**Kick-off: hand clamp with chain strap for exothermic welding moulds**

Our earthing crews weld copper cable to reinforcing bar, pipe and steel members in two-part graphite moulds. They need a hand clamp that carries both mould halves, locks them shut during the weld, and straps the shut mould to the work beneath it with a chain. We expect to sell 1,000 a year.

**It must fit**
- Moulds of 101.6 x 101.6 mm section, split down the middle. Each has four 10 mm holes, at least 60 mm deep, centred on a 76.2 mm square, two in each half.
- Each half has a 10 mm cross hole into its upper pin hole, 15 mm from the back face, for a retaining screw. Some moulds have it in the side and some in the top, so the clamp must serve both.
- Round work from 25 to 114 mm across, lying under the mould.

**It must do**
- Press the halves together with at least 1.5 kN, for no more than 150 N at the grips, and stay shut unattended.
- Open the halves by at least 25 degrees.
- Let the user make up 1 mm of mould wear, in steps no coarser than 0.75 mm.
- Tighten the chain by bare hand to at least 600 N, drawing in at least 20 mm.
- Last 50,000 closings.

**Conditions**
Crews work outdoors in gloves. Moulds are preheated to about 120 C, and hot spatter lands on the tool. The hands must stay well away from the mould.

**Limits**
- Mass: no more than 2.7 kg, without the mould.
- Factory cost: no more than 60 dollars each. Tooling: no more than 10,000 dollars in all.

Processes and suppliers are open. Please report any target that you cannot meet, with the reason.

---

**What the mould and the chain ask**

The mould fixes four pins on a 76.2 mm square. I take 2 kN of closing force as the design load, above the 1.5 kN asked, so each pin carries 1 kN. For the chain I take what a bare hand can do: about 2 N m on a tubular nut. The chain loads the frame off to one side, so it will govern the support arms.

**Closing with one squeeze**

Plain pincers are the simplest layout. The mould bears about 72 mm ahead of the pivot, so 1.5 kN from 150 N needs handles 1,500 x 72 / 150 = 720 mm long, and a latch. A screw across the frames' tails gives the force, but with tails 57 mm behind the pivot, 25 degrees of opening is 25 mm of travel, or 17 turns at 1.5 mm pitch.

I choose a toggle. Two 48 mm links, each part of a handle, bridge the tails and meet at a knee pin. Squeezing the grips straightens them. The knee goes 3 degrees past straight, which is 48 x sin 3 = 2.5 mm, and the right handle's head stops on a web. The sprung pins and plates then hold it shut. At 2 kN the tails see 2,000 x 72 / 57 = 2.5 kN. I estimate about 65 N at the grips. Pulled apart, the frames open 35 degrees before the handle heads meet.

**Making up for wear**

One link is an eye screw, M10 x 1, in a tapped head. With the knee pin drawn, it turns by half turns of 0.5 mm, which is 0.5 x 72 / 57 = 0.63 mm at the mould. The refitted pin locks it. The thread allows 3 mm either way, but the pins then no longer stand parallel. Their 0.5 mm of play in the mould's holes absorbs about 1.2 mm of wear.

**Frames without dies**

Forged halves would be lighter, but their dies do not fit the tooling limit at 1,000 a year. Each frame is therefore two laser-cut 3 mm webs, 26 mm apart, welded to an 8 mm pin plate, all in S355. The right webs are joggled inward by 3.15 mm, so that their hinge lobes lie inside the left ones with 0.15 mm of play a side. That keeps the mould halves level.

**Pins that bend**

The mould's holes limit the pins to 9.5 mm. The load sits 28 mm from the plate, and the pin's root radius begins 11 mm from it, so the stress there is 1,000 x 17 / 84 = 202 MPa. With the chain taut the lower right pin may reach 318 MPa, by estimate. S355 bar of this thickness yields at 345, and a factor of 345 / 318 = 1.08 is too little for a pin that holds molten metal. So the mould pins are of quenched and tempered 42CrMo4, for 750 / 318 = 2.4. The root radius raises the stress in its skin about 1.5 times, to 477 MPa, which is still below yield.

Behind the collar I am free to go thicker. With the chain taut the lower right pin may carry 47 N m at the plate, by estimate. A 9.5 mm tenon would see 47,000 / 84 = 560 MPa, a factor of only 1.3. At 12 mm it sees 47,000 / 170 = 277 MPa, of which the toggle alone gives 28,000 / 170 = 165 MPa.

Each upper pin has a 14 mm journal behind its collar. A bent bracket swivels there and carries an M8 thumb screw to the mould's cross hole. A wave washer keeps the bracket where it is set, in the side or top position.

**Strapping to the work**

A cranked arm runs forward beside each half and down past the mould. The left one ends in a claw that takes any link of the chain. The right one seats a hand nut, which draws a threaded rod through a slot. At a friction of 0.15 the M10 thread and the nut's ball seat act like a 2.67 mm lever, so 2 N m gives 2,000 / 2.67 = 750 N.

The ball stands 102 mm from the right arm's bar, which makes 77 N m of twist. In a bar of 12 x 25 mm that is 82 MPa of shear. Bending adds 750 x 53 / 600 = 66 MPa, together 157 MPa and a factor of 2.3 on yield. An 8 mm bar would be lighter, but reaches 332 MPa. The corner between bar and leg has a 16 mm radius.

A bolted support would come off for flat work. But only 17.6 mm of each arm's stub overlaps the pin plate, room for one M8 bolt, which holds about 16,000 N x 0.2 x 9 mm = 29 N m by friction. The right stub sees 750 x 117 = 88 N m. So the stubs are welded by two fillets 17.6 mm apart, each taking 5 kN on 24 x 4 mm of throat, or 52 MPa from this twist.

**Handles away from the heat**

Each handle is a steel head with a welded 20 x 1.5 mm tube, light and slow to conduct. The grips begin about 140 mm behind the shut mould, and still about 100 mm behind it when fully open. They are moulded in TPU and pressed on. Their mould is the only large tool.

**Making and buying**

- Webs, plates, brackets, stubs, arms and claw are laser cut. The right webs, brackets and arms are then bent, which sets generous radii: 36 mm inside on the 12 mm arms.
- Pins, rivets, eye screw and rod are turned, the mould pins from bar that is bought quenched and tempered. The handle heads are sawn from bar.
- A packing piece for thin work, 30 mm sawn from 30 x 15 mm steel flat and painted, goes loose in the box. The model leaves it out.
- Welded pieces get heat-resistant black paint and the pins, rivets, eye screw and rod are zinc plated, against weather. The mould pins are baked at about 200 C straight after plating, before the black passivate: their steel bears 1,000 MPa or more before it breaks, and hydrogen from the bath can crack steel that strong.
- I buy the 84-link 06C roller chain, thumb screws, bracket nuts, wave washers, knee pin and its clip.

**Order of assembly**

Each stub is welded to its pin plate while both seams lie open, then the arm, the claw on the left, and last the webs. After painting, each upper pin takes its washer and bracket, and the pins are riveted into the plates. The main rivet joins the frames. The handles are riveted between the webs, then the knee pin and clip go in. Grips, thumb screws, rod, hand nut and chain follow. The eye screw is set on a gauge mould.

**Check against the brief**

- Mould fit: met. The pins stand 76.2 mm apart on a mould and, 9.5 mm thick, reach 66 - 9 = 57 mm into its 10 mm holes, which are at least 60 mm deep; empty and with the links straight, each toes in by half a degree.
- Cross hole in side or top: met for countersunk pin holes, as the bracket swivels 330 degrees. With sharp-edged ones the mould stops 1 mm short of the collars, which uses up the screw's room in the cross hole; to be tested.
- Work of 25 to 114 mm: met, under 40 mm with the packing piece. A 114 mm pipe fits between the legs, which stand 2 x (71 - 6) = 130 mm apart. A taut chain crosses 43 mm below the lower pins and the mould's edge lies 12.7 mm below them, so on work of 30 mm the bare chain is still straight and does not press. Work under 40 mm takes the packing piece, 15 mm thick, between it and the chain: a 25 mm bar then pushes the chain 25 + 15 - 30 = 10 mm out of line, and with about 104 - 15 = 89 mm of chain to either side of the piece, 750 N presses with 2 x 750 x 10 / 89 = 169 N.
- 1.5 kN for 150 N: missed by estimate, as no step lands between 1.5 and 2 kN. I estimate 0.6 kN at the nominal setting and 3.5 kN, for 110 N, half a turn further out. At 3.5 kN the pins' roots reach 353 MPa, and with the chain taut up to 318 + 353 - 202 = 469 MPa. That is 1.5 x 469 = 704 MPa in the skin, too near the yield of 750, and welds tire with about the cube of the load: of the 100,000 closings that I estimate at 2 kN, 100,000 x (2 / 3.5)^3 = 18,700 would be left, short of the 50,000 asked. One link needs disc springs, so that half a turn adds 2 - 1.5 = 0.5 kN; the user must then go three half turns past the first that bears on the mould, for 1.5 to 2 kN. The springs' size, the room for them in a 48 mm link and the force at the grips have to be worked out and tested.
- Staying shut: met by the knee 2.5 mm past centre, once the eye screw is set so that the mould stays loaded after the 2 x 48 x (1 - cos 3) = 0.13 mm that the links give back there.
- Opening: met, 35 degrees, or about 30 with the eye screw fully in.
- Wear: met, about 1.2 mm in 0.63 mm steps.
- Chain pull: 750 N by calculation, to be tested. Take-up: met, 28 mm, or about 24 around the thinnest work, where the rod slants most.
- 50,000 closings: to be tested. I estimate 100,000 at 2 kN.
- Heat at the hands: to be tested, also at the hand nut, whose tube begins about 60 mm out from the mould's side. So are work in gloves, and spatter on the TPU grips and the chain.
- Mass: missed, about 3.2 kg, or 3.3 kg with the packing piece. The thick arms and pin plates cost this. Thinner ones would bear less chain pull, so I ask the buyer: will 3.3 kg do?
- Cost and tooling: not costed. They decided the cut and welded frames, but quotes have to be set against the 60 and 10,000 dollars.

Three more trade-offs: the mould pins' 42CrMo4 is harder to rivet than S355, and needs a trial; the support does not come off; and pliers on the hand nut could bend an arm, from about 2.3 x 2 = 4.6 N m. This last one stays open: the tube's wing must be made to give first, which is still to be worked out.

**Open points**

Besides the tests named above, these hold up the release:
- the disc springs, which the model that follows does not have yet
- the trial of riveting the mould pins
- the buyer's answer on the mass
- the costing of clamp and tooling
- the wing that gives before an arm bends

design.py (build123d, millimetres) builds the pieces and their assembly, and ends with product, the parts list, where each made piece names the folder of its shop programs. Its other words: bodies: what moves as one, the first standing still; joins: how the copies of a body hold; joints: a tree, each at 0 in the pose drawn; holds_by: the pair that keeps a setting, or hand, or load; flexible: thin and springy; stops: copies that meet at the end of a range; loops: pins that close a linkage; followers: pushed along until they touch; order: each copy with the way it comes from, and how far; show: about six seconds of the product at work; stands: false if it is held, hung or bolted down; comes_out: pulls right out; slings: cloth or cord fast to two bodies; in_place: wound, tied or threaded where it sits; yearly: how many are made in a year; spec: the ratings, loads, sizes and flows of such a product; turn: leaves its place by turning.

FILE: design.py
"""Toggle handle clamp with chain support, for exothermic welding moulds."""
from math import acos, asin, atan2, cos, degrees, hypot, pi, radians, sin, sqrt, tan

from build123d import *


# Frames: the origin is the main pivot, and the mould pins point along +y. Weld beads are left off
WEB_T, WEB_GAP, LOBE_R = 3, 26, 15
LOBE_PLAY = 0.15  # a side: the webs are welded on spacers, so that the mould halves meet level
TAIL_IN, TAIL_Y, TAIL_R, SHOULDER_X = 33, 57, 12, 15
CLIP_ROOM_X = 22  # the lower webs are cut back to here, clear of the knee clip at any angle
JOGGLE_X, JOGGLE_ANGLE, JOGGLE_R = 18, 15, 6
PLATE_Y, PLATE_T, PLATE_W, PLATE_H, PLATE_R = 36, 8, 25, 102, 10
PIN_PITCH, PIN_D, PIN_L = 76.2, 9.5, 66  # a 4 in mould has its holes 3 in apart; they are 10 across
JOURNAL_D, COLLAR_D, COLLAR_T, PIN_TENON_D = 14, 20, 4, 12  # the tenon is thicker than the pin, as closing force and chain bend it most
PIN_ROOT_R = 2  # the closing force bends the pin here; a mould stops 1 mm short of the collar unless its holes are countersunk
PIN_HEAD_D, PIN_HEAD_H = 16, 2.5
WASHER_T, WASHER_GAP, WASHER_FREE = 0.2, 1, 1.5  # the wave washer's stock, fitted and free height; it springs back from flat
BRACKET_T, BRACKET_W, BRACKET_R, BRACKET_CORNER = 4, 28, 7.5, 5
BRACKET_IN, BRACKET_OUT, BRACKET_L = 13, 26, 38
SWIVEL_HOLE, THUMB_HOLE = JOURNAL_D + 0.5, 8.5
THUMB_D, THUMB_PITCH, THUMB_L, THUMB_Y, THUMB_GAP = 8, 1.25, 30, 24, 1
NUT_FLATS, NUT_H = 13, 6.8  # ISO 4032 M8
SPADE_W, SPADE_L, SPADE_T = 22, 16, 3.5
RIVET_HEAD_D, RIVET_HEAD_H, RIVET_HEAD_R = 14, 2.5, 1.5
MAIN_D, MAIN_TENON_D, PIVOT_D, TENON_D, PIVOT_PLAY, TENON_PLAY = 10, 8, 8, 6, 0.05, 0.1
UPSET_D, UPSET_H = 1.6, 0.4  # a rivet's closing head, in tenon diameters
CHAMFER, LEAD_IN = 1, 0.3

# Toggle: the origin is the handle's pivot, and the knee lies along -x
LINK, KNEE_ANGLE, SPLAY = 48, 14, 6
SQUEEZE = 0.5  # the links are this much a side too long for the shut mould: they take up the play and spring pins and plates, by as much as the eye screw is set to
OVER_CENTRE = 3  # degrees that the links go past straight
HEAD_W, HEAD_H, HEAD_R, HEAD_BACK, HEAD_GAP = 20, 25, 1, 12, 14
SLOT_W, SLOT_L = 14.5, 38
EYE_D, EYE_T, EYE_L, EYE_THREAD, EYE_PITCH, EYE_NECK_D, EYE_NECK_L = 18, 14, 27, 10, 1, 8.5, 11
EYE_HOLE = PIVOT_D + 0.03  # reamed oversize, so that the knee pin slides through after plating
TAP_DRILL_L, TAP_L = 19, 17.5  # the drill's point stays 1.5 diameters from the pivot's centre, where the toggle thrusts
KNEE_PIN_L, KNEE_HEAD_H, CLIP_Z, CLIP_HOLE = 30, 3, 26.5, 2  # clevis pin ISO 2341 B 8 x 30
CLIP_WIRE, CLIP_TURN = 1.6, -60
SHANK_D, GRIP_START = 20, 31
SHANK_WALL, VENT_D, GRIP_FLOOR = 1.5, 3, 5
BORE_MOUTH_D, BORE_FLOOR_D = 19.9, 18.9  # the grip's bore has draft, and is tight on the shank all along
GRIP_L, GRIP_NECK_D, GRIP_END_D, GRIP_END_R = 148, 25, 33, 4
GRIP_RIM_D, GRIP_RIM_L, GRIP_RIM_R, DIMPLE_D, DIMPLE_H, PIP_D = 29, 8, 1.5, 18, 1, 4
FLUTE_R, FLUTE_DEPTH, FLUTE_FROM, FLUTE_TO = 8, 2.8, 15, 135
FLUTES = 4

# Chain support, for round work up to 4 in pipe (114 across) under the mould
ARM_T, ARM_BACK = 12, 4  # thick enough for the hand nut's full pull, with a land for the weld behind the stub
ARM_H, ARM_X, ARM_CORNER_R = 25, 71, 16  # the chain twists the bar, and the wide inside corner leads this into the leg without a notch
ARM_R = 3 * ARM_T  # the tightest crank that this plate bears
STUB_L, STUB_PLAY, STUB_BEVEL = 32, 0.5, 5  # its inner end leaves a land on the pin plate for the weld
LEG_W, LEG_Y, LEG_DROP, FOOT_ANGLE, FOOT_START, FOOT_L, PAD_W, PAD_L, PAD_R = 20, 89, 48, 30, 18, 60, 27, 19, 5
SEAT_D, ROD_SLOT_W, ROD_SLOT_UP, ROD_SLOT_DOWN = 20, 8.5, 19, 13
LEFT_ANGLE, LEFT_L, WINDOW_L, WINDOW_Y, RAIL_W, BRIDGE_W, BRIDGE_R = 45, 45, 14, 7, 12, 10, 2
CLAW_T, CLAW_RISE, TOOTH_W, TOOTH_HOOK = 4, 9, 4, 60
TOOTH_BACK = 30  # degrees: a shoulder backs the tooth this far up its hook, where the chain round a thin bar pulls on it
ROD_D, ROD_PITCH, ROD_OUT = 10, 1.5, 38
ROD_L, ROD_PLAIN, ROD_FLATS, ROD_TIP, ROD_EYE = 75, 6, 7, 4, 3.7
TUBE_D, TUBE_WALL, TUBE_L, TUBE_FLAT, TUBE_TURN = 22, 1.5, 100, 20, 35
BALL_Z, SPIGOT_L, SPIGOT_PLAY = 2, 5, 0.4  # the ball-nosed nut in the tube's mouth
PITCH, BUSH_D, CHAIN_PIN_D, CHAIN_PIN_L = 9.525, 5.08, 3.58, 12  # chain ISO 606 06C
INNER_W, INNER_H, OUTER_H, LINK_T, LINK_PLAY = 4.8, 9, 7.8, 1.25, 0.1
LOOP_LINKS, TAIL_LINKS = 47, 37  # 800 mm in all

TAIL_X = LINK - SQUEEZE
PIN_X, WEB_OUT, WEB_Z = PIN_PITCH / 2, TAIL_X + TAIL_R, (WEB_GAP + WEB_T) / 2
JOGGLE = WEB_T + LOBE_PLAY
JOGGLE_END = JOGGLE_X + JOGGLE / tan(radians(JOGGLE_ANGLE))
HEAD_L, TAP_DRILL = LINK - HEAD_GAP, EYE_THREAD - EYE_PITCH
JOURNAL_L = BRACKET_T + WASHER_GAP
SHANK_END, VENT_Z = GRIP_START + GRIP_L - GRIP_FLOOR, GRIP_START + GRIP_RIM_L / 2
ARM_L, STUB_X = LEG_Y - PLATE_Y + ARM_T + ARM_BACK, ARM_X - ARM_T / 2
BALL_UP, NOSE_L = (ARM_T - SEAT_D) / 2 + TUBE_D / sqrt(2), sqrt(TUBE_D ** 2 - ROD_D ** 2) / 2
RIGHT_FOOT = Pos(ARM_X, LEG_Y, -LEG_DROP) * Rot(0, 90 - FOOT_ANGLE, 0)
LEFT_FOOT = Pos(-ARM_X, LEG_Y, -LEG_DROP) * Rot(0, 90 + LEFT_ANGLE, 0)
UP = (Align.CENTER, Align.CENTER, Align.MIN)
DOWN = (Align.CENTER, Align.CENTER, Align.MAX)


def swing(knee):
    """How far each frame stands open when the links stand at the angle knee from straight."""
    return degrees(atan2(TAIL_X, TAIL_Y) - asin(LINK * cos(radians(knee)) / hypot(TAIL_X, TAIL_Y)))


def hang(end, links):
    """The pins of a slack chain from the origin to end: a catenary, whose slope grows evenly from link to link."""
    slope, step = -5, 0.25
    for _ in range(60):
        pins = [Vector(0, 0)]
        for k in range(links):
            pins.append(pins[-1] + Vector(-1, slope + k * step).normalized() * PITCH)
        steeper = pins[-1].X / end.X
        slope, step = slope * steeper + (end.Y - pins[-1].Y) / 100, step * steeper
    return pins


# This edge of the webs stops the screw head past centre
STOP_ANGLE = OVER_CENTRE - swing(-OVER_CENTRE)
LEDGE_Y = -TAIL_Y + HEAD_W / 2 / cos(radians(STOP_ANGLE)) + (TAIL_X - SHOULDER_X) * tan(radians(STOP_ANGLE))

TILT = swing(KNEE_ANGLE)
CLAW = Rot(0, 0, TILT) * LEFT_FOOT * Pos(LEFT_L, 0)
ANCHOR = (Rot(0, 0, -TILT) * RIGHT_FOOT * Pos(FOOT_L, 0, -ROD_OUT)).position
SPAN = ANCHOR - CLAW.position
CHAIN_PLANE = Plane(ANCHOR, x_dir=(SPAN.X, SPAN.Y, 0), z_dir=(SPAN.Y, -SPAN.X, 0))
HOOKED_BUSH = CHAIN_PLANE.to_local_coords(CLAW.position) - Vector(PITCH / 2, 0).rotate(Axis.Z, -LEFT_ANGLE)
CHAIN_PINS = hang(HOOKED_BUSH + Vector(PITCH, 0).rotate(Axis.Z, TOOTH_BACK - LEFT_ANGLE), LOOP_LINKS)
for slant in [180 + TOOTH_BACK - LEFT_ANGLE, 180, 225, 250] + [270] * (TAIL_LINKS - 4):
    CHAIN_PINS.append(CHAIN_PINS[-1] + Vector(PITCH, 0).rotate(Axis.Z, slant))
HELD = Pos(0, 0, INNER_H / 2 - CHAIN_PINS[-1].Y - ANCHOR.Z)
RIGHT, LEFT = HELD * Rot(0, 0, -TILT), HELD * Rot(0, 0, TILT)
SIDES = [RIGHT, LEFT * Rot(0, 180, 0)]
HANDLES = [side * Pos(TAIL_X, -TAIL_Y) * Rot(0, 0, TILT + KNEE_ANGLE) for side in SIDES]
SHANKS = [handle * Rot(0, 0, SPLAY) * Rot(90, 0, 0) for handle in HANDLES]
KNEE = HANDLES[0] * Pos(-LINK, 0)
PLATES = [side * Pos(PIN_X, PLATE_Y + PLATE_T) * Rot(-90, 0, 0) for side in SIDES]
SWIVELS = [PLATES[0] * Pos(0, -PIN_X), PLATES[1] * Pos(0, PIN_X)]
THUMBS = [swivel * Pos(PIN_D / 2 + THUMB_GAP, 0, THUMB_Y) * Rot(0, 90, 0) for swivel in SWIVELS]
TENSIONER = RIGHT * RIGHT_FOOT * Pos(FOOT_L, 0)
BALL = TENSIONER * Pos(0, 0, BALL_UP)
HAND_NUT = BALL * Pos(0, 0, BALL_Z)


def bent_strip(points, thickness, radius):
    """The section of a strip that is bent along its middle line."""
    with BuildSketch(mode=Mode.PRIVATE) as strip:
        with BuildLine():
            FilletPolyline(*points, radius=radius + thickness / 2)
        trace(line_width=thickness)
    return strip.sketch


def web_blank(lobe_hole, tail_hole, ledge_x):
    front, ledge, end = Vector(SHOULDER_X, PLATE_Y), Vector(ledge_x, LEDGE_Y), -TAIL_Y - TAIL_R
    a, b = [(p.normalized() * LOBE_R).rotate(Axis.Z, turn * degrees(acos(LOBE_R / p.length))) for p, turn in ((front, 1), (ledge, -1))]
    with BuildSketch(mode=Mode.PRIVATE) as blank:
        with BuildLine():
            Polyline(b, ledge, (TAIL_IN, LEDGE_Y), (TAIL_IN, end), (WEB_OUT, end), (WEB_OUT, PLATE_Y), front, a)
            ThreePointArc(a, (-LOBE_R, 0), b)
        make_face()
        for x, y, radius in ((WEB_OUT, end, TAIL_R), (TAIL_IN, end, TAIL_R), (TAIL_IN, LEDGE_Y, WEB_T), (WEB_OUT, PLATE_Y, WEB_T)):
            fillet(blank.vertices().sort_by_distance((x, y, 0))[0], radius)
        Circle(lobe_hole / 2, mode=Mode.SUBTRACT)
        with Locations((TAIL_X, -TAIL_Y)):
            Circle(tail_hole / 2, mode=Mode.SUBTRACT)
    return blank.sketch


def flat_web(lobe_hole, tail_hole, ledge_x):
    with BuildPart() as web:
        extrude(web_blank(lobe_hole, tail_hole, ledge_x), WEB_T / 2, both=True)
    return web.part


def joggled_web(drop, tail_hole, ledge_x):
    """The lobe is set in by drop, to lie inside the other frame's lobe."""
    with BuildPart() as web:
        with BuildSketch(Plane.XZ):
            add(bent_strip([(-2 * LOBE_R, drop), (JOGGLE_X, drop), (JOGGLE_END, 0), (WEB_OUT + TAIL_R, 0)], WEB_T, JOGGLE_R))
        extrude(amount=2 * TAIL_Y, both=True)
        extrude(web_blank(MAIN_D, tail_hole, ledge_x), WEB_GAP, both=True, mode=Mode.INTERSECT)
    return web.part


def make_upper_left_web():
    return flat_web(MAIN_D, PIVOT_D, SHOULDER_X)


def make_lower_left_web():
    return flat_web(MAIN_TENON_D, TENON_D, CLIP_ROOM_X)


def make_upper_right_web():
    return joggled_web(-JOGGLE, PIVOT_D, SHOULDER_X)


def make_lower_right_web():
    return joggled_web(JOGGLE, TENON_D, CLIP_ROOM_X)


def make_pin_plate(hole=PIN_TENON_D):
    with BuildPart() as plate:
        with BuildSketch():
            RectangleRounded(PLATE_W, PLATE_H, PLATE_R)
            with GridLocations(0, PIN_PITCH, 1, 2):
                Circle(hole / 2, mode=Mode.SUBTRACT)
        extrude(amount=PLATE_T)
    return plate.part


def make_mould_pin(upset=True):
    """The journal's shoulder, at z = 0, bears on the pin plate, and the tenon is spread behind it. The collar keeps the bracket and stops the mould."""
    tenon, head = (PIN_TENON_D, PIN_HEAD_D) if upset else (PIN_TENON_D - PIVOT_PLAY,) * 2
    with BuildPart() as pin:
        Cylinder(PIN_D / 2, PIN_L, align=UP)
        chamfer(pin.edges().sort_by(Axis.Z)[-1], CHAMFER)
        Cylinder(JOURNAL_D / 2, JOURNAL_L, align=UP)
        with Locations((0, 0, JOURNAL_L)):
            Cylinder(COLLAR_D / 2, COLLAR_T, align=UP)
        fillet(pin.faces().filter_by(Plane.XY).sort_by(Axis.Z)[-2].inner_wires()[0].edges(), PIN_ROOT_R)
        Cylinder(tenon / 2, PLATE_T, align=DOWN)
        with Locations((0, 0, -PLATE_T)):
            Cylinder(head / 2, PIN_HEAD_H * (PIN_HEAD_D / head) ** 2, align=DOWN)
        chamfer(pin.edges().sort_by(Axis.Z)[0], LEAD_IN)
    return pin.part


def make_wave_washer():
    """It is squeezed from its free height between bracket and collar."""
    rim, bore = COLLAR_D / 2, SWIVEL_HOLE / 2
    with BuildPart() as washer:
        with BuildSketch(Plane.XZ):
            Polygon((rim, 0), (rim, WASHER_T), (bore, WASHER_GAP), (bore, WASHER_GAP - WASHER_T), align=None)
        revolve(axis=Axis.Z)
    return washer.part


def make_bracket():
    """It swivels about z; the thumb screw comes in along -x, through the nut that is welded on outside."""
    x, z = BRACKET_OUT - BRACKET_T / 2, BRACKET_T / 2
    with BuildPart() as bracket:
        with BuildSketch(Plane.XZ):
            add(bent_strip([(-BRACKET_IN, z), (x, z), (x, BRACKET_L)], BRACKET_T, BRACKET_R))
        extrude(amount=BRACKET_W / 2, both=True)
        fillet(bracket.edges().filter_by(Axis.X).group_by(Axis.Z)[-1] + bracket.edges().filter_by(Axis.Z).group_by(Axis.X)[0], BRACKET_CORNER)
        Hole(SWIVEL_HOLE / 2)
        with Locations(Pos(BRACKET_OUT, 0, THUMB_Y) * Rot(0, 90, 0)):
            Hole(THUMB_HOLE / 2, BRACKET_T)
    return bracket.part


def make_bracket_nut():
    with BuildPart() as nut:
        with BuildSketch():
            RegularPolygon(NUT_FLATS / 2, 6, major_radius=False)
        extrude(amount=NUT_H)
        Cone(NUT_FLATS / 2 + NUT_H, NUT_FLATS / 2, NUT_H, align=UP, mode=Mode.INTERSECT)
        Hole(THUMB_D / 2)
    return nut.part


def make_thumb_screw():
    """The tip is at z = 0."""
    with BuildPart() as screw:
        with BuildSketch(Plane.XZ):
            with Locations((0, THUMB_L + SPADE_L / 2)):
                Ellipse(SPADE_W / 2, SPADE_L / 2)
        extrude(amount=SPADE_T / 2, both=True)
        fillet(screw.edges().filter_by(GeomType.ELLIPSE), CHAMFER)
        Cylinder(THUMB_D / 2, THUMB_L, align=UP)
        with Locations((0, 0, THUMB_L)):
            Cone(THUMB_D / 2, SPADE_T / 4, SPADE_L / 3, align=UP)
        chamfer(screw.edges().sort_by(Axis.Z)[0], CHAMFER)
    return screw.part


def shoulder_rivet(hole, tenon_hole, upset):
    """The shoulder bears on the lower web, and the tenon is spread beneath it."""
    tenon, spread, stack = tenon_hole - TENON_PLAY, UPSET_D * tenon_hole, 2 * WEB_T + WEB_GAP
    with BuildPart() as rivet:
        Cylinder(RIVET_HEAD_D / 2, RIVET_HEAD_H, align=UP)
        fillet(rivet.edges().sort_by(Axis.Z)[-1], RIVET_HEAD_R)
        Cylinder((hole - PIVOT_PLAY) / 2, stack - WEB_T, align=DOWN)
        chamfer(rivet.edges().sort_by(Axis.Z)[0], LEAD_IN)
        Cylinder(tenon / 2, stack, align=DOWN)
        with Locations((0, 0, -stack)):
            d = spread if upset else tenon
            Cylinder(d / 2, UPSET_H * tenon_hole * (spread / d) ** 2, align=DOWN)
        chamfer(rivet.edges().sort_by(Axis.Z)[0], LEAD_IN)
    return rivet.part


def make_main_rivet(upset=True):
    return shoulder_rivet(MAIN_D, MAIN_TENON_D, upset)


def make_handle_rivet(upset=True):
    return shoulder_rivet(PIVOT_D, TENON_D, upset)


def head_bar(length):
    """Flat bar with the pivot hole, reaching length toward the knee."""
    with BuildPart(mode=Mode.PRIVATE) as bar:
        with BuildSketch(Plane.YZ.offset(-length)):
            RectangleRounded(HEAD_W, HEAD_H, HEAD_R)
        extrude(amount=length + HEAD_BACK)
        Hole(PIVOT_D / 2)
    return bar.part


def make_fork():
    with BuildPart() as fork:
        add(head_bar(LINK + HEAD_W / 2))
        with BuildSketch():
            SlotCenterPoint((0, 0), (LINK, 0), HEAD_W)
        extrude(amount=HEAD_H, both=True, mode=Mode.INTERSECT)
        with BuildSketch(Plane.XZ):
            with Locations((-LINK, 0)):
                SlotOverall(2 * SLOT_L, SLOT_W)
        extrude(amount=HEAD_W, both=True, mode=Mode.SUBTRACT)
        with Locations((-LINK, 0)):
            Hole(PIVOT_D / 2)
    return fork.part


def make_screw_head():
    with BuildPart() as head:
        add(head_bar(HEAD_L))
        with BuildSketch(Pos(-HEAD_L, 0)):
            Polygon((0, 0), (TAP_DRILL_L + TAP_DRILL / 2 / tan(radians(59)), 0), (TAP_DRILL_L, TAP_DRILL / 2),
                    (TAP_L, TAP_DRILL / 2), (TAP_L, EYE_THREAD / 2), (0, EYE_THREAD / 2), align=None)
        revolve(axis=Axis.X, mode=Mode.SUBTRACT)
    return head.part


def make_eye_screw():
    """It sets the closing force by half turns; the knee pin through its eye, along x, then keeps it from turning."""
    with BuildPart() as screw:
        with Locations((0, 0, EYE_NECK_L)):
            Cylinder(EYE_THREAD / 2, EYE_L - EYE_NECK_L, align=UP)
        chamfer(screw.edges().sort_by(Axis.Z)[-1], CHAMFER)
        Cylinder(EYE_NECK_D / 2, EYE_NECK_L, align=UP)
        Sphere(EYE_D / 2)
        Box(EYE_T, 2 * EYE_D, 3 * EYE_L, mode=Mode.INTERSECT)
        Cylinder(EYE_HOLE / 2, EYE_D, rotation=(0, 90, 0), mode=Mode.SUBTRACT)
    return screw.part


def make_knee_pin():
    with BuildPart() as pin:
        Cylinder(RIVET_HEAD_D / 2, KNEE_HEAD_H, align=UP)
        chamfer(pin.edges().sort_by(Axis.Z)[-1], CHAMFER)
        Cylinder((PIVOT_D - PIVOT_PLAY) / 2, KNEE_PIN_L, align=DOWN)
        chamfer(pin.edges().sort_by(Axis.Z)[0], CHAMFER)
        with Locations((0, 0, -CLIP_Z)):
            Cylinder(CLIP_HOLE / 2, PIVOT_D, rotation=(0, 90, 0), mode=Mode.SUBTRACT)
    return pin.part


def make_knee_clip():
    """An R-clip: the straight leg lies along x in the pin's hole, and the other springs over the pin."""
    r = (PIVOT_D - PIVOT_PLAY + CLIP_WIRE) / 2
    with BuildPart() as clip:
        with BuildLine() as path:
            FilletPolyline((-9, 0), (18, 0), (18, 8), (12, 8), (6, 2), (2, r), (-2, r), (-6, 2), (-10, 5), radius=2)
        with BuildSketch(Plane(path.wire() @ 0, z_dir=path.wire() % 0)):
            Circle(CLIP_WIRE / 2)
        sweep()
    return clip.part


def make_shank():
    """It lies along z from the handle's pivot; the mitre sits on the back of the head, and the far end is knurled and bottoms in the grip."""
    with BuildPart() as shank:
        Cylinder(SHANK_D / 2, SHANK_END, align=UP)
        chamfer(shank.edges().sort_by(Axis.Z)[-1], CHAMFER / 2)
        Hole(SHANK_D / 2 - SHANK_WALL)
        with Locations(Pos(SHANK_D / 2, 0, VENT_Z) * Rot(0, 90, 0)):
            Hole(VENT_D / 2, SHANK_D / 2)  # lets the air out as the grip goes on
        split(bisect_by=Plane.XY.rotated((0, -SPLAY, 0)).offset(HEAD_W / 2))
    return shank.part

def make_grip():
    """The mouth is at z = 0."""
    neck, rim, end, dimple = GRIP_NECK_D / 2, GRIP_RIM_D / 2, GRIP_END_D / 2, DIMPLE_D / 2
    floor = GRIP_L - GRIP_FLOOR
    taper = (end - neck) / (GRIP_L - GRIP_RIM_L)
    lean = degrees(taper - FLUTE_DEPTH / (FLUTE_TO - FLUTE_FROM))
    with BuildPart() as flute:
        Sphere(FLUTE_R)
        Cylinder(FLUTE_R, FLUTE_TO - GRIP_RIM_L - GRIP_RIM_R, align=DOWN)
    with BuildPart() as grip:
        with BuildSketch(Plane.XZ) as half:
            Polygon((BORE_MOUTH_D / 2, 0), (rim, 0), (rim, GRIP_RIM_L), (neck, GRIP_RIM_L), (end, GRIP_L), (dimple, GRIP_L),
                    (dimple - DIMPLE_H, GRIP_L - DIMPLE_H), (0, GRIP_L - DIMPLE_H), (0, floor), (BORE_FLOOR_D / 2, floor), align=None)
            fillet(half.vertices().sort_by(Axis.X)[-1], GRIP_END_R)
            fillet(half.vertices().filter_by_position(Axis.X, rim - 0.01, rim + 0.01), GRIP_RIM_R)
        revolve(axis=Axis.Z)
        with Locations((0, 0, GRIP_L)):
            Cylinder(PIP_D / 2, DIMPLE_H, align=DOWN)  # where the sprue is cut off
        with PolarLocations(neck + taper * (FLUTE_TO - GRIP_RIM_L) - FLUTE_DEPTH + FLUTE_R, FLUTES, start_angle=180 / FLUTES):
            add(Pos(0, 0, FLUTE_TO) * Rot(0, lean, 0) * flute.part, mode=Mode.SUBTRACT)
    return grip.part


def stub_blank():
    with BuildSketch(mode=Mode.PRIVATE) as blank:
        Rectangle(STUB_L, WEB_GAP - STUB_PLAY, align=(Align.MAX, Align.CENTER))
        chamfer(blank.vertices().group_by(Axis.X)[-1], STUB_BEVEL)
    return blank.sketch


def make_stub():
    """It lies between the webs and is welded to the back of the pin plate, which takes the arm's twist. At x = 0 it is bevelled for the arm's weld."""
    with BuildPart() as stub:
        extrude(stub_blank(), ARM_T)
    return stub.part

def right_foot():
    """It widens to a pad for the hand nut. The slot keeps the rod from turning, and lets it swing into line with the chain."""
    half, pad = LEG_W / 2, PAD_W / 2
    with BuildSketch(mode=Mode.PRIVATE) as foot:
        Polygon((FOOT_START, half), (FOOT_START, 0), (FOOT_L + PAD_L, 0), (FOOT_L + PAD_L, pad), (FOOT_L - half, pad), (FOOT_L - PAD_L, half), align=None)
        fillet(foot.vertices().filter_by(lambda v: v.X > FOOT_L / 2 and v.Y > 0), PAD_R)
        mirror(about=Plane.XZ)
        with Locations((FOOT_L + (ROD_SLOT_DOWN - ROD_SLOT_UP) / 2, 0)):
            SlotOverall(ROD_SLOT_UP + ROD_SLOT_DOWN, ROD_SLOT_W, mode=Mode.SUBTRACT)
    return foot.sketch


def left_foot():
    """The chain is slipped into its window from +y, and lies over the bridge that carries the claw."""
    half, step, top, back = LEG_W / 2, LEFT_L - WINDOW_L, LEFT_L + CLAW_RISE, -WINDOW_Y - RAIL_W
    with BuildSketch(mode=Mode.PRIVATE) as foot:
        Polygon((FOOT_START, half), (FOOT_START, -half), (step - half, back), (top + BRIDGE_W, back), (top + BRIDGE_W, half),
                (top, half), (top, -WINDOW_Y), (step, -WINDOW_Y), align=None)
        fillet(foot.vertices().filter_by(lambda v: v.X > FOOT_START + CHAMFER), BRIDGE_R)
    return foot.sketch


def cranked_arm(side, place, foot):
    """It runs forward beside the mould, then down, and its foot is bent outward."""
    x, bent = side * ARM_X, (place * Pos(FOOT_START, 0)).position
    with BuildPart(mode=Mode.PRIVATE) as arm:
        with BuildSketch(Plane.XZ.offset(-LEG_Y)):
            add(bent_strip([(x, ARM_H / 2), (x, -LEG_DROP), (bent.X, bent.Z)], ARM_T, ARM_R))
        extrude(amount=LEG_W / 2, both=True)
        with Locations((x, LEG_Y, 0)):
            Box(ARM_T, ARM_L, ARM_H, align=(Align.CENTER, Align.MAX, Align.CENTER))
        fillet(arm.edges().filter_by(Axis.X).sort_by_distance((x, LEG_Y - LEG_W / 2, -ARM_H / 2))[0], ARM_CORNER_R)
        extrude(place * foot, ARM_T / 2, both=True)
    return arm.part


def make_right_arm():
    with BuildPart() as arm:
        add(cranked_arm(1, RIGHT_FOOT, right_foot()))
        with Locations(RIGHT_FOOT * Pos(FOOT_L, 0, ARM_T / 2)):
            Cone(0, SEAT_D / 2, SEAT_D / 2, align=DOWN, mode=Mode.SUBTRACT)  # the seat of the hand nut's ball
    return arm.part


def make_left_arm():
    return cranked_arm(-1, LEFT_FOOT, left_foot())


def make_claw():
    """A hooked sprocket tooth, with x toward the work. It enters a link, whose pull draws one bush under the hook; the other lies on the shoulder."""
    seat = (PITCH - TOOTH_W) / 2
    shoulder = PITCH * sin(radians(TOOTH_BACK)) - seat
    with BuildPart() as claw:
        with BuildSketch() as outline:
            with BuildLine():
                hook = CenterArc((-PITCH / 2, 0), PITCH / 2, -TOOTH_HOOK, 2 * TOOTH_HOOK)
            SlotArc(hook, TOOTH_W)
            with Locations((0, -CLAW_RISE)):
                Rectangle(ARM_T, CLAW_RISE - seat, align=(Align.CENTER, Align.MIN))
                Rectangle(ARM_T / 2, CLAW_RISE + shoulder, align=Align.MIN)
            fillet(outline.vertices().sort_by_distance((TOOTH_W / 2, shoulder, 0))[0], seat)
        extrude(amount=CLAW_T / 2, both=True)
    return claw.part


def make_tension_rod():
    """The chain's end pin lies along y through the origin. The flats fit its connecting link and the slot in the foot."""
    with BuildPart() as rod:
        with Locations((0, 0, -ROD_TIP)):
            Cylinder(ROD_D / 2, ROD_TIP + ROD_L, align=UP)
        chamfer(rod.edges().sort_by(Axis.Z)[-1], CHAMFER)
        chamfer(rod.edges().sort_by(Axis.Z)[0], ROD_TIP / 2)
        Box(2 * ROD_D, ROD_FLATS, 3 * ROD_L, mode=Mode.INTERSECT)
        Cylinder(ROD_EYE / 2, ROD_D, rotation=(90, 0, 0), mode=Mode.SUBTRACT)
    return rod.part


def make_tension_nut():
    """The tube's mouth is at z = 0; the ball nose turns and swivels in the foot's seat."""
    with BuildPart() as nut:
        Cylinder(TUBE_D / 2, BALL_Z, align=DOWN)
        with Locations((0, 0, -BALL_Z)):
            Sphere(TUBE_D / 2, arc_size2=0, align=None)
        Cylinder((TUBE_D - SPIGOT_PLAY) / 2 - TUBE_WALL, SPIGOT_L, align=UP)
        chamfer(nut.edges().sort_by(Axis.Z)[-1], CHAMFER / 2)
        Hole(ROD_D / 2)
    return nut.part


def make_tension_tube():
    """It covers the rod's thread, and its far end is pressed shut as a wing for the hand."""
    wide, flat = pi * (TUBE_D - TUBE_WALL) / 2 + TUBE_WALL, TUBE_L - TUBE_FLAT
    round_l = flat - 1.2 * TUBE_D
    with BuildPart() as tube:
        for inset, mode in ((0, Mode.ADD), (TUBE_WALL - 0.01, Mode.SUBTRACT)):
            with BuildSketch(Plane.XY.offset(round_l)) as ring:
                Circle(TUBE_D / 2 - inset)
            with BuildSketch(Plane.XY.offset(flat)):
                SlotOverall(wide - 2 * inset, 2 * (TUBE_WALL - inset))
            loft(mode=mode)
            extrude(ring.sketch, -round_l, mode=mode)
        with BuildSketch(Plane.XY.offset(flat)):
            SlotOverall(wide, 2 * TUBE_WALL)
        extrude(amount=TUBE_FLAT)
    return tube.part


def make_chain():
    links = [Location((a + b) / 2, degrees(atan2(b.Y - a.Y, b.X - a.X))) for a, b in zip(CHAIN_PINS, CHAIN_PINS[1:])]
    with BuildPart() as chain:
        for places, height, inside in ((links[1::2], INNER_H, INNER_W / 2), (links[::2], OUTER_H, INNER_W / 2 + LINK_T + LINK_PLAY)):
            with BuildSketch(Plane.XY.offset(inside), Plane.XY.offset(-inside - LINK_T)):
                with Locations(*places):
                    Rectangle(PITCH, 0.7 * height)
                    with GridLocations(PITCH, 0, 2, 1):
                        Circle(height / 2)
            extrude(amount=LINK_T)
        with Locations(*CHAIN_PINS[1:]):
            Cylinder(BUSH_D / 2, INNER_W)
        with Locations(*CHAIN_PINS):
            Cylinder(CHAIN_PIN_D / 2, CHAIN_PIN_L)
    return chain.part


if __name__ == "__main__":
    pin, plate, stub, rivet, shank, grip = make_mould_pin(), make_pin_plate(), make_stub(), make_handle_rivet(), make_shank(), make_grip()
    bracket, nut, washer, thumb = make_bracket(), make_bracket_nut(), make_wave_washer(), make_thumb_screw()
    assembly = Compound(children=[
        RIGHT * Pos(0, 0, WEB_Z) * make_upper_right_web(),  # Upper right web-1
        RIGHT * Pos(0, 0, -WEB_Z) * make_lower_right_web(),  # Lower right web-1
        LEFT * Pos(0, 0, WEB_Z) * Rot(0, 180, 0) * make_upper_left_web(),  # Upper left web-1
        LEFT * Pos(0, 0, -WEB_Z) * Rot(0, 180, 0) * make_lower_left_web(),  # Lower left web-1
        *[place * Pos(0, 0, -PLATE_T) * plate for place in PLATES],  # Pin plate
        *[place * Pos(0, y) * pin for place in PLATES for y in (-PIN_X, PIN_X)],  # Mould pin
        *[place * bracket for place in SWIVELS],  # Bracket
        *[place * Pos(BRACKET_OUT, 0, THUMB_Y) * Rot(0, 90, 0) * nut for place in SWIVELS],  # Bracket nut
        *[place * Pos(0, 0, BRACKET_T) * washer for place in SWIVELS],  # Wave washer
        *[place * thumb for place in THUMBS],  # Thumb screw
        LEFT * Pos(0, 0, WEB_GAP / 2 + WEB_T) * make_main_rivet(),  # Main rivet-1
        *[place * Pos(x, -TAIL_Y, WEB_GAP / 2 + WEB_T) * rivet for place, x in ((RIGHT, TAIL_X), (LEFT, -TAIL_X))],  # Handle rivet
        HANDLES[0] * make_screw_head(),  # Screw head-1
        HANDLES[1] * make_fork(),  # Fork-1
        KNEE * Rot(0, 90, 0) * make_eye_screw(),  # Eye screw-1
        KNEE * Pos(0, 0, HEAD_H / 2) * Rot(0, 0, CLIP_TURN) * make_knee_pin(),  # Knee pin-1
        KNEE * Pos(0, 0, HEAD_H / 2 - CLIP_Z) * Rot(0, 0, CLIP_TURN) * make_knee_clip(),  # Knee clip-1
        *[place * shank for place in SHANKS],  # Shank
        *[place * Pos(0, 0, GRIP_START) * grip for place in SHANKS],  # Grip
        *[side * Pos(STUB_X, PLATE_Y) * Rot(90, 0, 0) * stub for side in SIDES],  # Stub
        RIGHT * make_right_arm(),  # Right arm-1
        LEFT * make_left_arm(),  # Left arm-1
        HELD * CLAW * Rot(90, 0, 0) * Rot(0, 0, 90) * make_claw(),  # Claw-1
        TENSIONER * Pos(0, 0, -ROD_OUT) * make_tension_rod(),  # Tension rod-1
        HAND_NUT * make_tension_nut(),  # Tension nut-1
        HAND_NUT * Rot(0, 0, -TUBE_TURN) * make_tension_tube(),  # Tension tube-1
        HELD * CHAIN_PLANE.location * make_chain(),  # Chain-1
    ])


def at(place):
    return list(place.position)


def way(place, sign=1):
    return list(place.z_axis.direction * sign)


def made(name, material="mild steel S235", finish="black paint", **more):
    return {name: {"folder": name.lower().replace(" ", "_"), "material": material, "finish": finish, **more}}


def thread(male, d, pitch, start, end):
    return [{"male": male, "d": d, "pitch": pitch, "from": start, "to": end}]


def put(copies, direction, travel=80):
    return {"put": copies, "from": direction, "travel": travel}


def frame_steps(side, n, upper, lower, *more):
    """One frame is welded up, the stub first while its seams lie open, and painted; then its pins are riveted in, the upper one through its bracket."""
    front, back = way(PLATES[n - 1]), way(PLATES[n - 1], -1)
    return [{"put": [f"Pin plate-{n}"]}, put([f"Stub-{n}"], back), put([f"{side.title()} arm-1"], way(THUMBS[n - 1])), *more,
            put([f"Upper {side} web-1", f"Lower {side} web-1"], back),
            {"group": f"{side} bracket", "steps": [{"put": [f"Bracket-{n}"]}, put([f"Bracket nut-{n}"], way(THUMBS[n - 1]))]},
            {"group": f"{side} swivel", "steps": [{"put": [f"Mould pin-{upper}"]}, put([f"Wave washer-{n}"], back), put([f"@{side} bracket"], back)]},
            put([f"@{side} swivel"], front), put([f"Mould pin-{lower}"], front)]


# Fully open, the side of the fork meets the corner of the screw head
OPEN_ANGLE = 90 - degrees(atan2(HEAD_W / 2, HEAD_GAP))
LOCKED, OPEN = -STOP_ANGLE - KNEE_ANGLE - TILT, OPEN_ANGLE + swing(OPEN_ANGLE) - KNEE_ANGLE - TILT
JAW_RANGE = [2 * (swing(knee) - TILT) for knee in (0, OPEN_ANGLE)]
SWIVEL_RANGE = [-31, 299]  # round from the arm to the arm again
THUMB_OUT = BRACKET_OUT + NUT_H - PIN_D / 2
TAKE_UP = ROD_OUT - ARM_T / 2 - OUTER_H / 2  # until the chain meets the foot
LET_OUT = ROD_L - ROD_OUT - BALL_UP + NOSE_L + CHAMFER
ROD_SWING = [-21, 34]  # from end to end of the slot
HAND_FORCE, CLOSING_FORCE, CLOSING_AT = 150, 2000, 28  # N, and how far along the pins the mould bears
NUT_TORQUE, THUMB_TORQUE, CHAIN_PULL = 2, 1, 750  # N m, and the N that this torque on the hand nut gives
S355, Z = "structural steel S355", [0, 0, 1]
PLATED = "blackened steel"  # zinc plate with a black passivate; the mould pins are baked in between, against hydrogen cracks

product = {
    "name": "Toggle handle clamp with chain support",
    "yearly": 1000,
    "pieces": {
        **made("Upper right web", S355), **made("Lower right web", S355), **made("Upper left web", S355), **made("Lower left web", S355),
        **made("Pin plate", S355), **made("Mould pin", "quenched and tempered steel 42CrMo4", PLATED, set=True), **made("Bracket", S355),
        **made("Main rivet", "cold-heading steel C10C", PLATED, set=True), **made("Handle rivet", "cold-heading steel C10C", PLATED, set=True),
        **made("Fork"), **made("Screw head", threads=thread(False, EYE_THREAD, EYE_PITCH, [-HEAD_L, 0, 0], [TAP_L - HEAD_L, 0, 0])),
        **made("Eye screw", "steel C45", PLATED, threads=thread(True, EYE_THREAD, EYE_PITCH, [0, 0, EYE_NECK_L], [0, 0, EYE_L])),
        **made("Shank", S355), **made("Grip", "TPU", "#a8424c plastic"),
        **made("Stub", S355), **made("Right arm", S355), **made("Left arm", S355), **made("Claw", S355),
        **made("Tension rod", "steel C45", PLATED, threads=thread(True, ROD_D, ROD_PITCH, [0, 0, ROD_PLAIN], [0, 0, ROD_L])),
        **made("Tension nut", threads=thread(False, ROD_D, ROD_PITCH, [0, 0, -BALL_Z - NOSE_L], [0, 0, SPIGOT_L])), **made("Tension tube"),
        "Bracket nut": {"bought": "ISO4032 M8", "finish": "black paint"},  # bought unplated, for welding
        "Thumb screw": {"bought": "spade-head thumb screw M8 x 30", "material": "steel", "finish": "zinc steel", "threads": thread(True, THUMB_D, THUMB_PITCH, [0, 0, THUMB_L], [0, 0, 0])},
        "Wave washer": {"bought": f"wave washer {SWIVEL_HOLE} x {COLLAR_D} x {WASHER_T}, {WASHER_FREE} high when free", "material": "spring steel", "finish": "blackened steel"},
        "Knee pin": {"bought": f"clevis pin ISO 2341 B {PIVOT_D} x {KNEE_PIN_L}", "material": "steel", "finish": PLATED},
        "Knee clip": {"bought": "R-clip 1.6 mm for an 8 mm pin", "material": "spring steel", "finish": "blackened steel", "flexible": True},
        "Chain": {"bought": f"roller chain ISO 606 06C (ANSI 35), {LOOP_LINKS + TAIL_LINKS} links, with connecting link", "material": "steel", "finish": "steel", "grams": 255},
    },
    "bodies": {
        "right frame": [],
        "left frame": ["Upper left web-1", "Lower left web-1", "Pin plate-2", "Mould pin-3", "Mould pin-4", "Wave washer-2", "Main rivet-1", "Handle rivet-2", "Stub-2", "Left arm-1", "Claw-1"],
        # With the knee pin drawn, the eye screw is set 3 mm in or out by half turns; the pin then locks it
        "right handle": ["Screw head-1", "Eye screw-1", "Shank-1", "Grip-1"],
        "left handle": ["Fork-1", "Knee pin-1", "Knee clip-1", "Shank-2", "Grip-2"],  # the knee pin floats in fork and eye
        "right bracket": ["Bracket-1", "Bracket nut-1"], "right thumb screw": ["Thumb screw-1"],
        "left bracket": ["Bracket-2", "Bracket nut-2"], "left thumb screw": ["Thumb screw-2"],
        "hand nut": ["Tension nut-1", "Tension tube-1"],
        "rod": ["Tension rod-1", "Chain-1"],  # the chain bends at every pin
    },
    "joins": [
        # All welds are MIG, of 3 mm throat or the thinner wall, made cold in jigs before painting; the webs' lie on their outer sides, clear of the stub
        *[[f"{level} {side} web-1", f"Pin plate-{n}", "weld"] for n, side in ((1, "right"), (2, "left")) for level in ("Upper", "Lower")],
        *[[f"Bracket nut-{n}", f"Bracket-{n}", "weld"] for n in (1, 2)],
        ["Claw-1", "Left arm-1", "weld"],  # 2 mm throat on each side, below the chain's plates
        *[[f"Stub-{n}", f"Pin plate-{n}", "weld"] for n in (1, 2)],  # two fillets of 4 mm throat, 24 long: across the stub's inner end, and along the plate's outer edge
        ["Right arm-1", "Stub-1", "weld"], ["Left arm-1", "Stub-2", "weld"],  # all round: fillets front and back, the bevels filled above and below
        ["Shank-1", "Screw head-1", "weld"], ["Shank-2", "Fork-1", "weld"], ["Tension nut-1", "Tension tube-1", "weld"],
        ["Main rivet-1", "Lower left web-1", "stake"], ["Handle rivet-1", "Lower right web-1", "stake"], ["Handle rivet-2", "Lower left web-1", "stake"],
        *[[f"Mould pin-{k}", f"Pin plate-{(k + 1) // 2}", "stake"] for k in (1, 2, 3, 4)],
        ["Grip-1", "Shank-1", "press"], ["Grip-2", "Shank-2", "press"],
        ["Knee clip-1", "Knee pin-1", "clamp"], ["Chain-1", "Tension rod-1", "linked"],
        ["Chain-1", "Claw-1", "linked"],  # any link is hooked over the tooth, and lifts off again when slack
    ],
    "joints": [
        # Only the empty clamp is held by hand: on a mould, the sprung pins and plates hold the knee past centre on its stop
        {"name": "squeeze", "type": "hinge", "on": "right frame", "moves": "right handle", "at": at(HANDLES[0]), "axis": Z, "range": [LOCKED, OPEN], "holds_by": "hand"},
        {"name": "jaw", "type": "hinge", "on": "right frame", "moves": "left frame", "at": at(RIGHT), "axis": Z, "range": JAW_RANGE},
        {"name": "fork", "type": "hinge", "on": "left frame", "moves": "left handle", "at": at(HANDLES[1]), "axis": Z, "range": [-OPEN, -LOCKED]},
        *[joint for n, side, sign in ((1, "right", -1), (2, "left", 1)) for joint in (
            {"name": f"{side} swivel", "type": "hinge", "on": f"{side} frame", "moves": f"{side} bracket", "at": at(SWIVELS[n - 1]), "axis": way(SWIVELS[n - 1], sign),
             "range": SWIVEL_RANGE, "holds_by": [f"Wave washer-{n}", f"Bracket-{n}"]},
            {"name": f"{side} thumb screw", "type": "screw", "on": f"{side} bracket", "moves": f"{side} thumb screw", "at": at(THUMBS[n - 1]), "axis": way(THUMBS[n - 1]),
             "pitch": THUMB_PITCH, "range": [-360 * THUMB_GAP / THUMB_PITCH, 360 * THUMB_OUT / THUMB_PITCH], "comes_out": True})],
        # The rod slides in its slot, and swings about the nut's ball to wherever the chain draws it
        {"name": "tension", "type": "turn-slide", "on": "right frame", "moves": "rod", "at": at(BALL), "axis": way(BALL), "about": way(PLATES[0]),
         "range": {"slide": [-LET_OUT, TAKE_UP], "turn": ROD_SWING}, "comes_out": True, "holds_by": "load"},
        {"name": "hand nut", "type": "screw", "on": "rod", "moves": "hand nut", "at": at(TENSIONER), "axis": way(TENSIONER), "pitch": ROD_PITCH,
         "range": [-360 * TAKE_UP / ROD_PITCH, 360 * LET_OUT / ROD_PITCH], "comes_out": True},
    ],
    "loops": [{"between": ["left handle", "right handle"], "at": at(KNEE), "axis": Z}],

    "followers": [{"joint": "tension.slide", "between": ["Tension nut-1", "Right arm-1"], "toward": -1}],  # the chain pulls the nut into its seat
    "stops": [{"joint": "squeeze", "at": LOCKED, "between": ["Screw head-1", "Upper right web-1"]},
              {"joint": "squeeze", "at": OPEN, "between": ["Screw head-1", "Fork-1"]}],
    "slings": [["Chain-1", "rod", "left frame"]],  # a steel chain, which folds and draws taut as a cord does
    "order": [
        *frame_steps("right", 1, 1, 2),
        {"group": "left frame", "steps": frame_steps("left", 2, 4, 3, put(["Claw-1"], way(PLATES[1])))},
        put(["@left frame"], [-1, 0, 0]),
        put(["Main rivet-1"], Z),
        {"group": "right handle", "steps": [{"put": ["Screw head-1"]}, put(["Shank-1"], way(SHANKS[0])), put(["Eye screw-1"], way(KNEE * Rot(0, -90, 0)))]},
        {"group": "left handle", "steps": [{"put": ["Fork-1"]}, put(["Shank-2"], way(SHANKS[1]))]},
        put(["@right handle"], [0, -1, 0]), put(["@left handle"], [0, -1, 0]),
        put(["Handle rivet-1", "Handle rivet-2"], Z), put(["Knee pin-1"], Z),
        put(["Knee clip-1"], way(KNEE * Rot(0, 0, CLIP_TURN) * Rot(0, 90, 0))),
        put(["Grip-1"], way(SHANKS[0]), SHANK_END), put(["Grip-2"], way(SHANKS[1]), SHANK_END),
        put(["Thumb screw-1"], way(THUMBS[0])), put(["Thumb screw-2"], way(THUMBS[1])),
        put(["Tension rod-1"], way(TENSIONER, -1)),
        {"group": "hand nut", "steps": [{"put": ["Tension tube-1"]}, put(["Tension nut-1"], way(TENSIONER, -1))]},
        put(["@hand nut"], way(TENSIONER)),
        {"put": ["Chain-1"], "in_place": "opened"},  # at its connecting link
    ],
    "show": [
        {"move": {"squeeze": OPEN - 2}, "seconds": 1.2},
        {"move": {"right thumb screw": 720, "left thumb screw": 720}, "seconds": 0.7},
        {"move": {"right thumb screw": -270, "left thumb screw": -270}, "seconds": 0.7},
        {"move": {"squeeze": LOCKED}, "seconds": 1.4},
        {"move": {"hand nut": -360 * 10}, "seconds": 2.5},
    ],
    "stands": False,

    "spec": {
        "mates": [["Pin plate-1", f"holes {PIN_PITCH}"]],
        "loads": [{"joint": "squeeze", "newtons": HAND_FORCE}, {"joint": "hand nut", "newton_metres": NUT_TORQUE},
                  *[{"joint": f"{side} thumb screw", "newton_metres": THUMB_TORQUE} for side in ("right", "left")],
                  *[{"on": f"Mould pin-{k}", "newtons": CLOSING_FORCE / 2, "way": way(THUMBS[n]), "at": at(PLATES[n] * Pos(0, y, CLOSING_AT))}
                    for k, n, y in ((1, 0, -PIN_X), (2, 0, PIN_X), (3, 1, -PIN_X), (4, 1, PIN_X))],
                  {"on": "Tension rod-1", "newtons": CHAIN_PULL, "way": way(TENSIONER, -1)},
                  {"on": "Claw-1", "newtons": CHAIN_PULL, "way": way(CLAW), "at": at(HELD * CLAW)}],
        "work": [{"drive": "squeeze", "by": "hand", "out": "jaw", "travel": 25},
                 {"drive": "hand nut", "by": "hand", "out": "tension.slide", "travel": 20, "newtons": CHAIN_PULL}],
    },
}
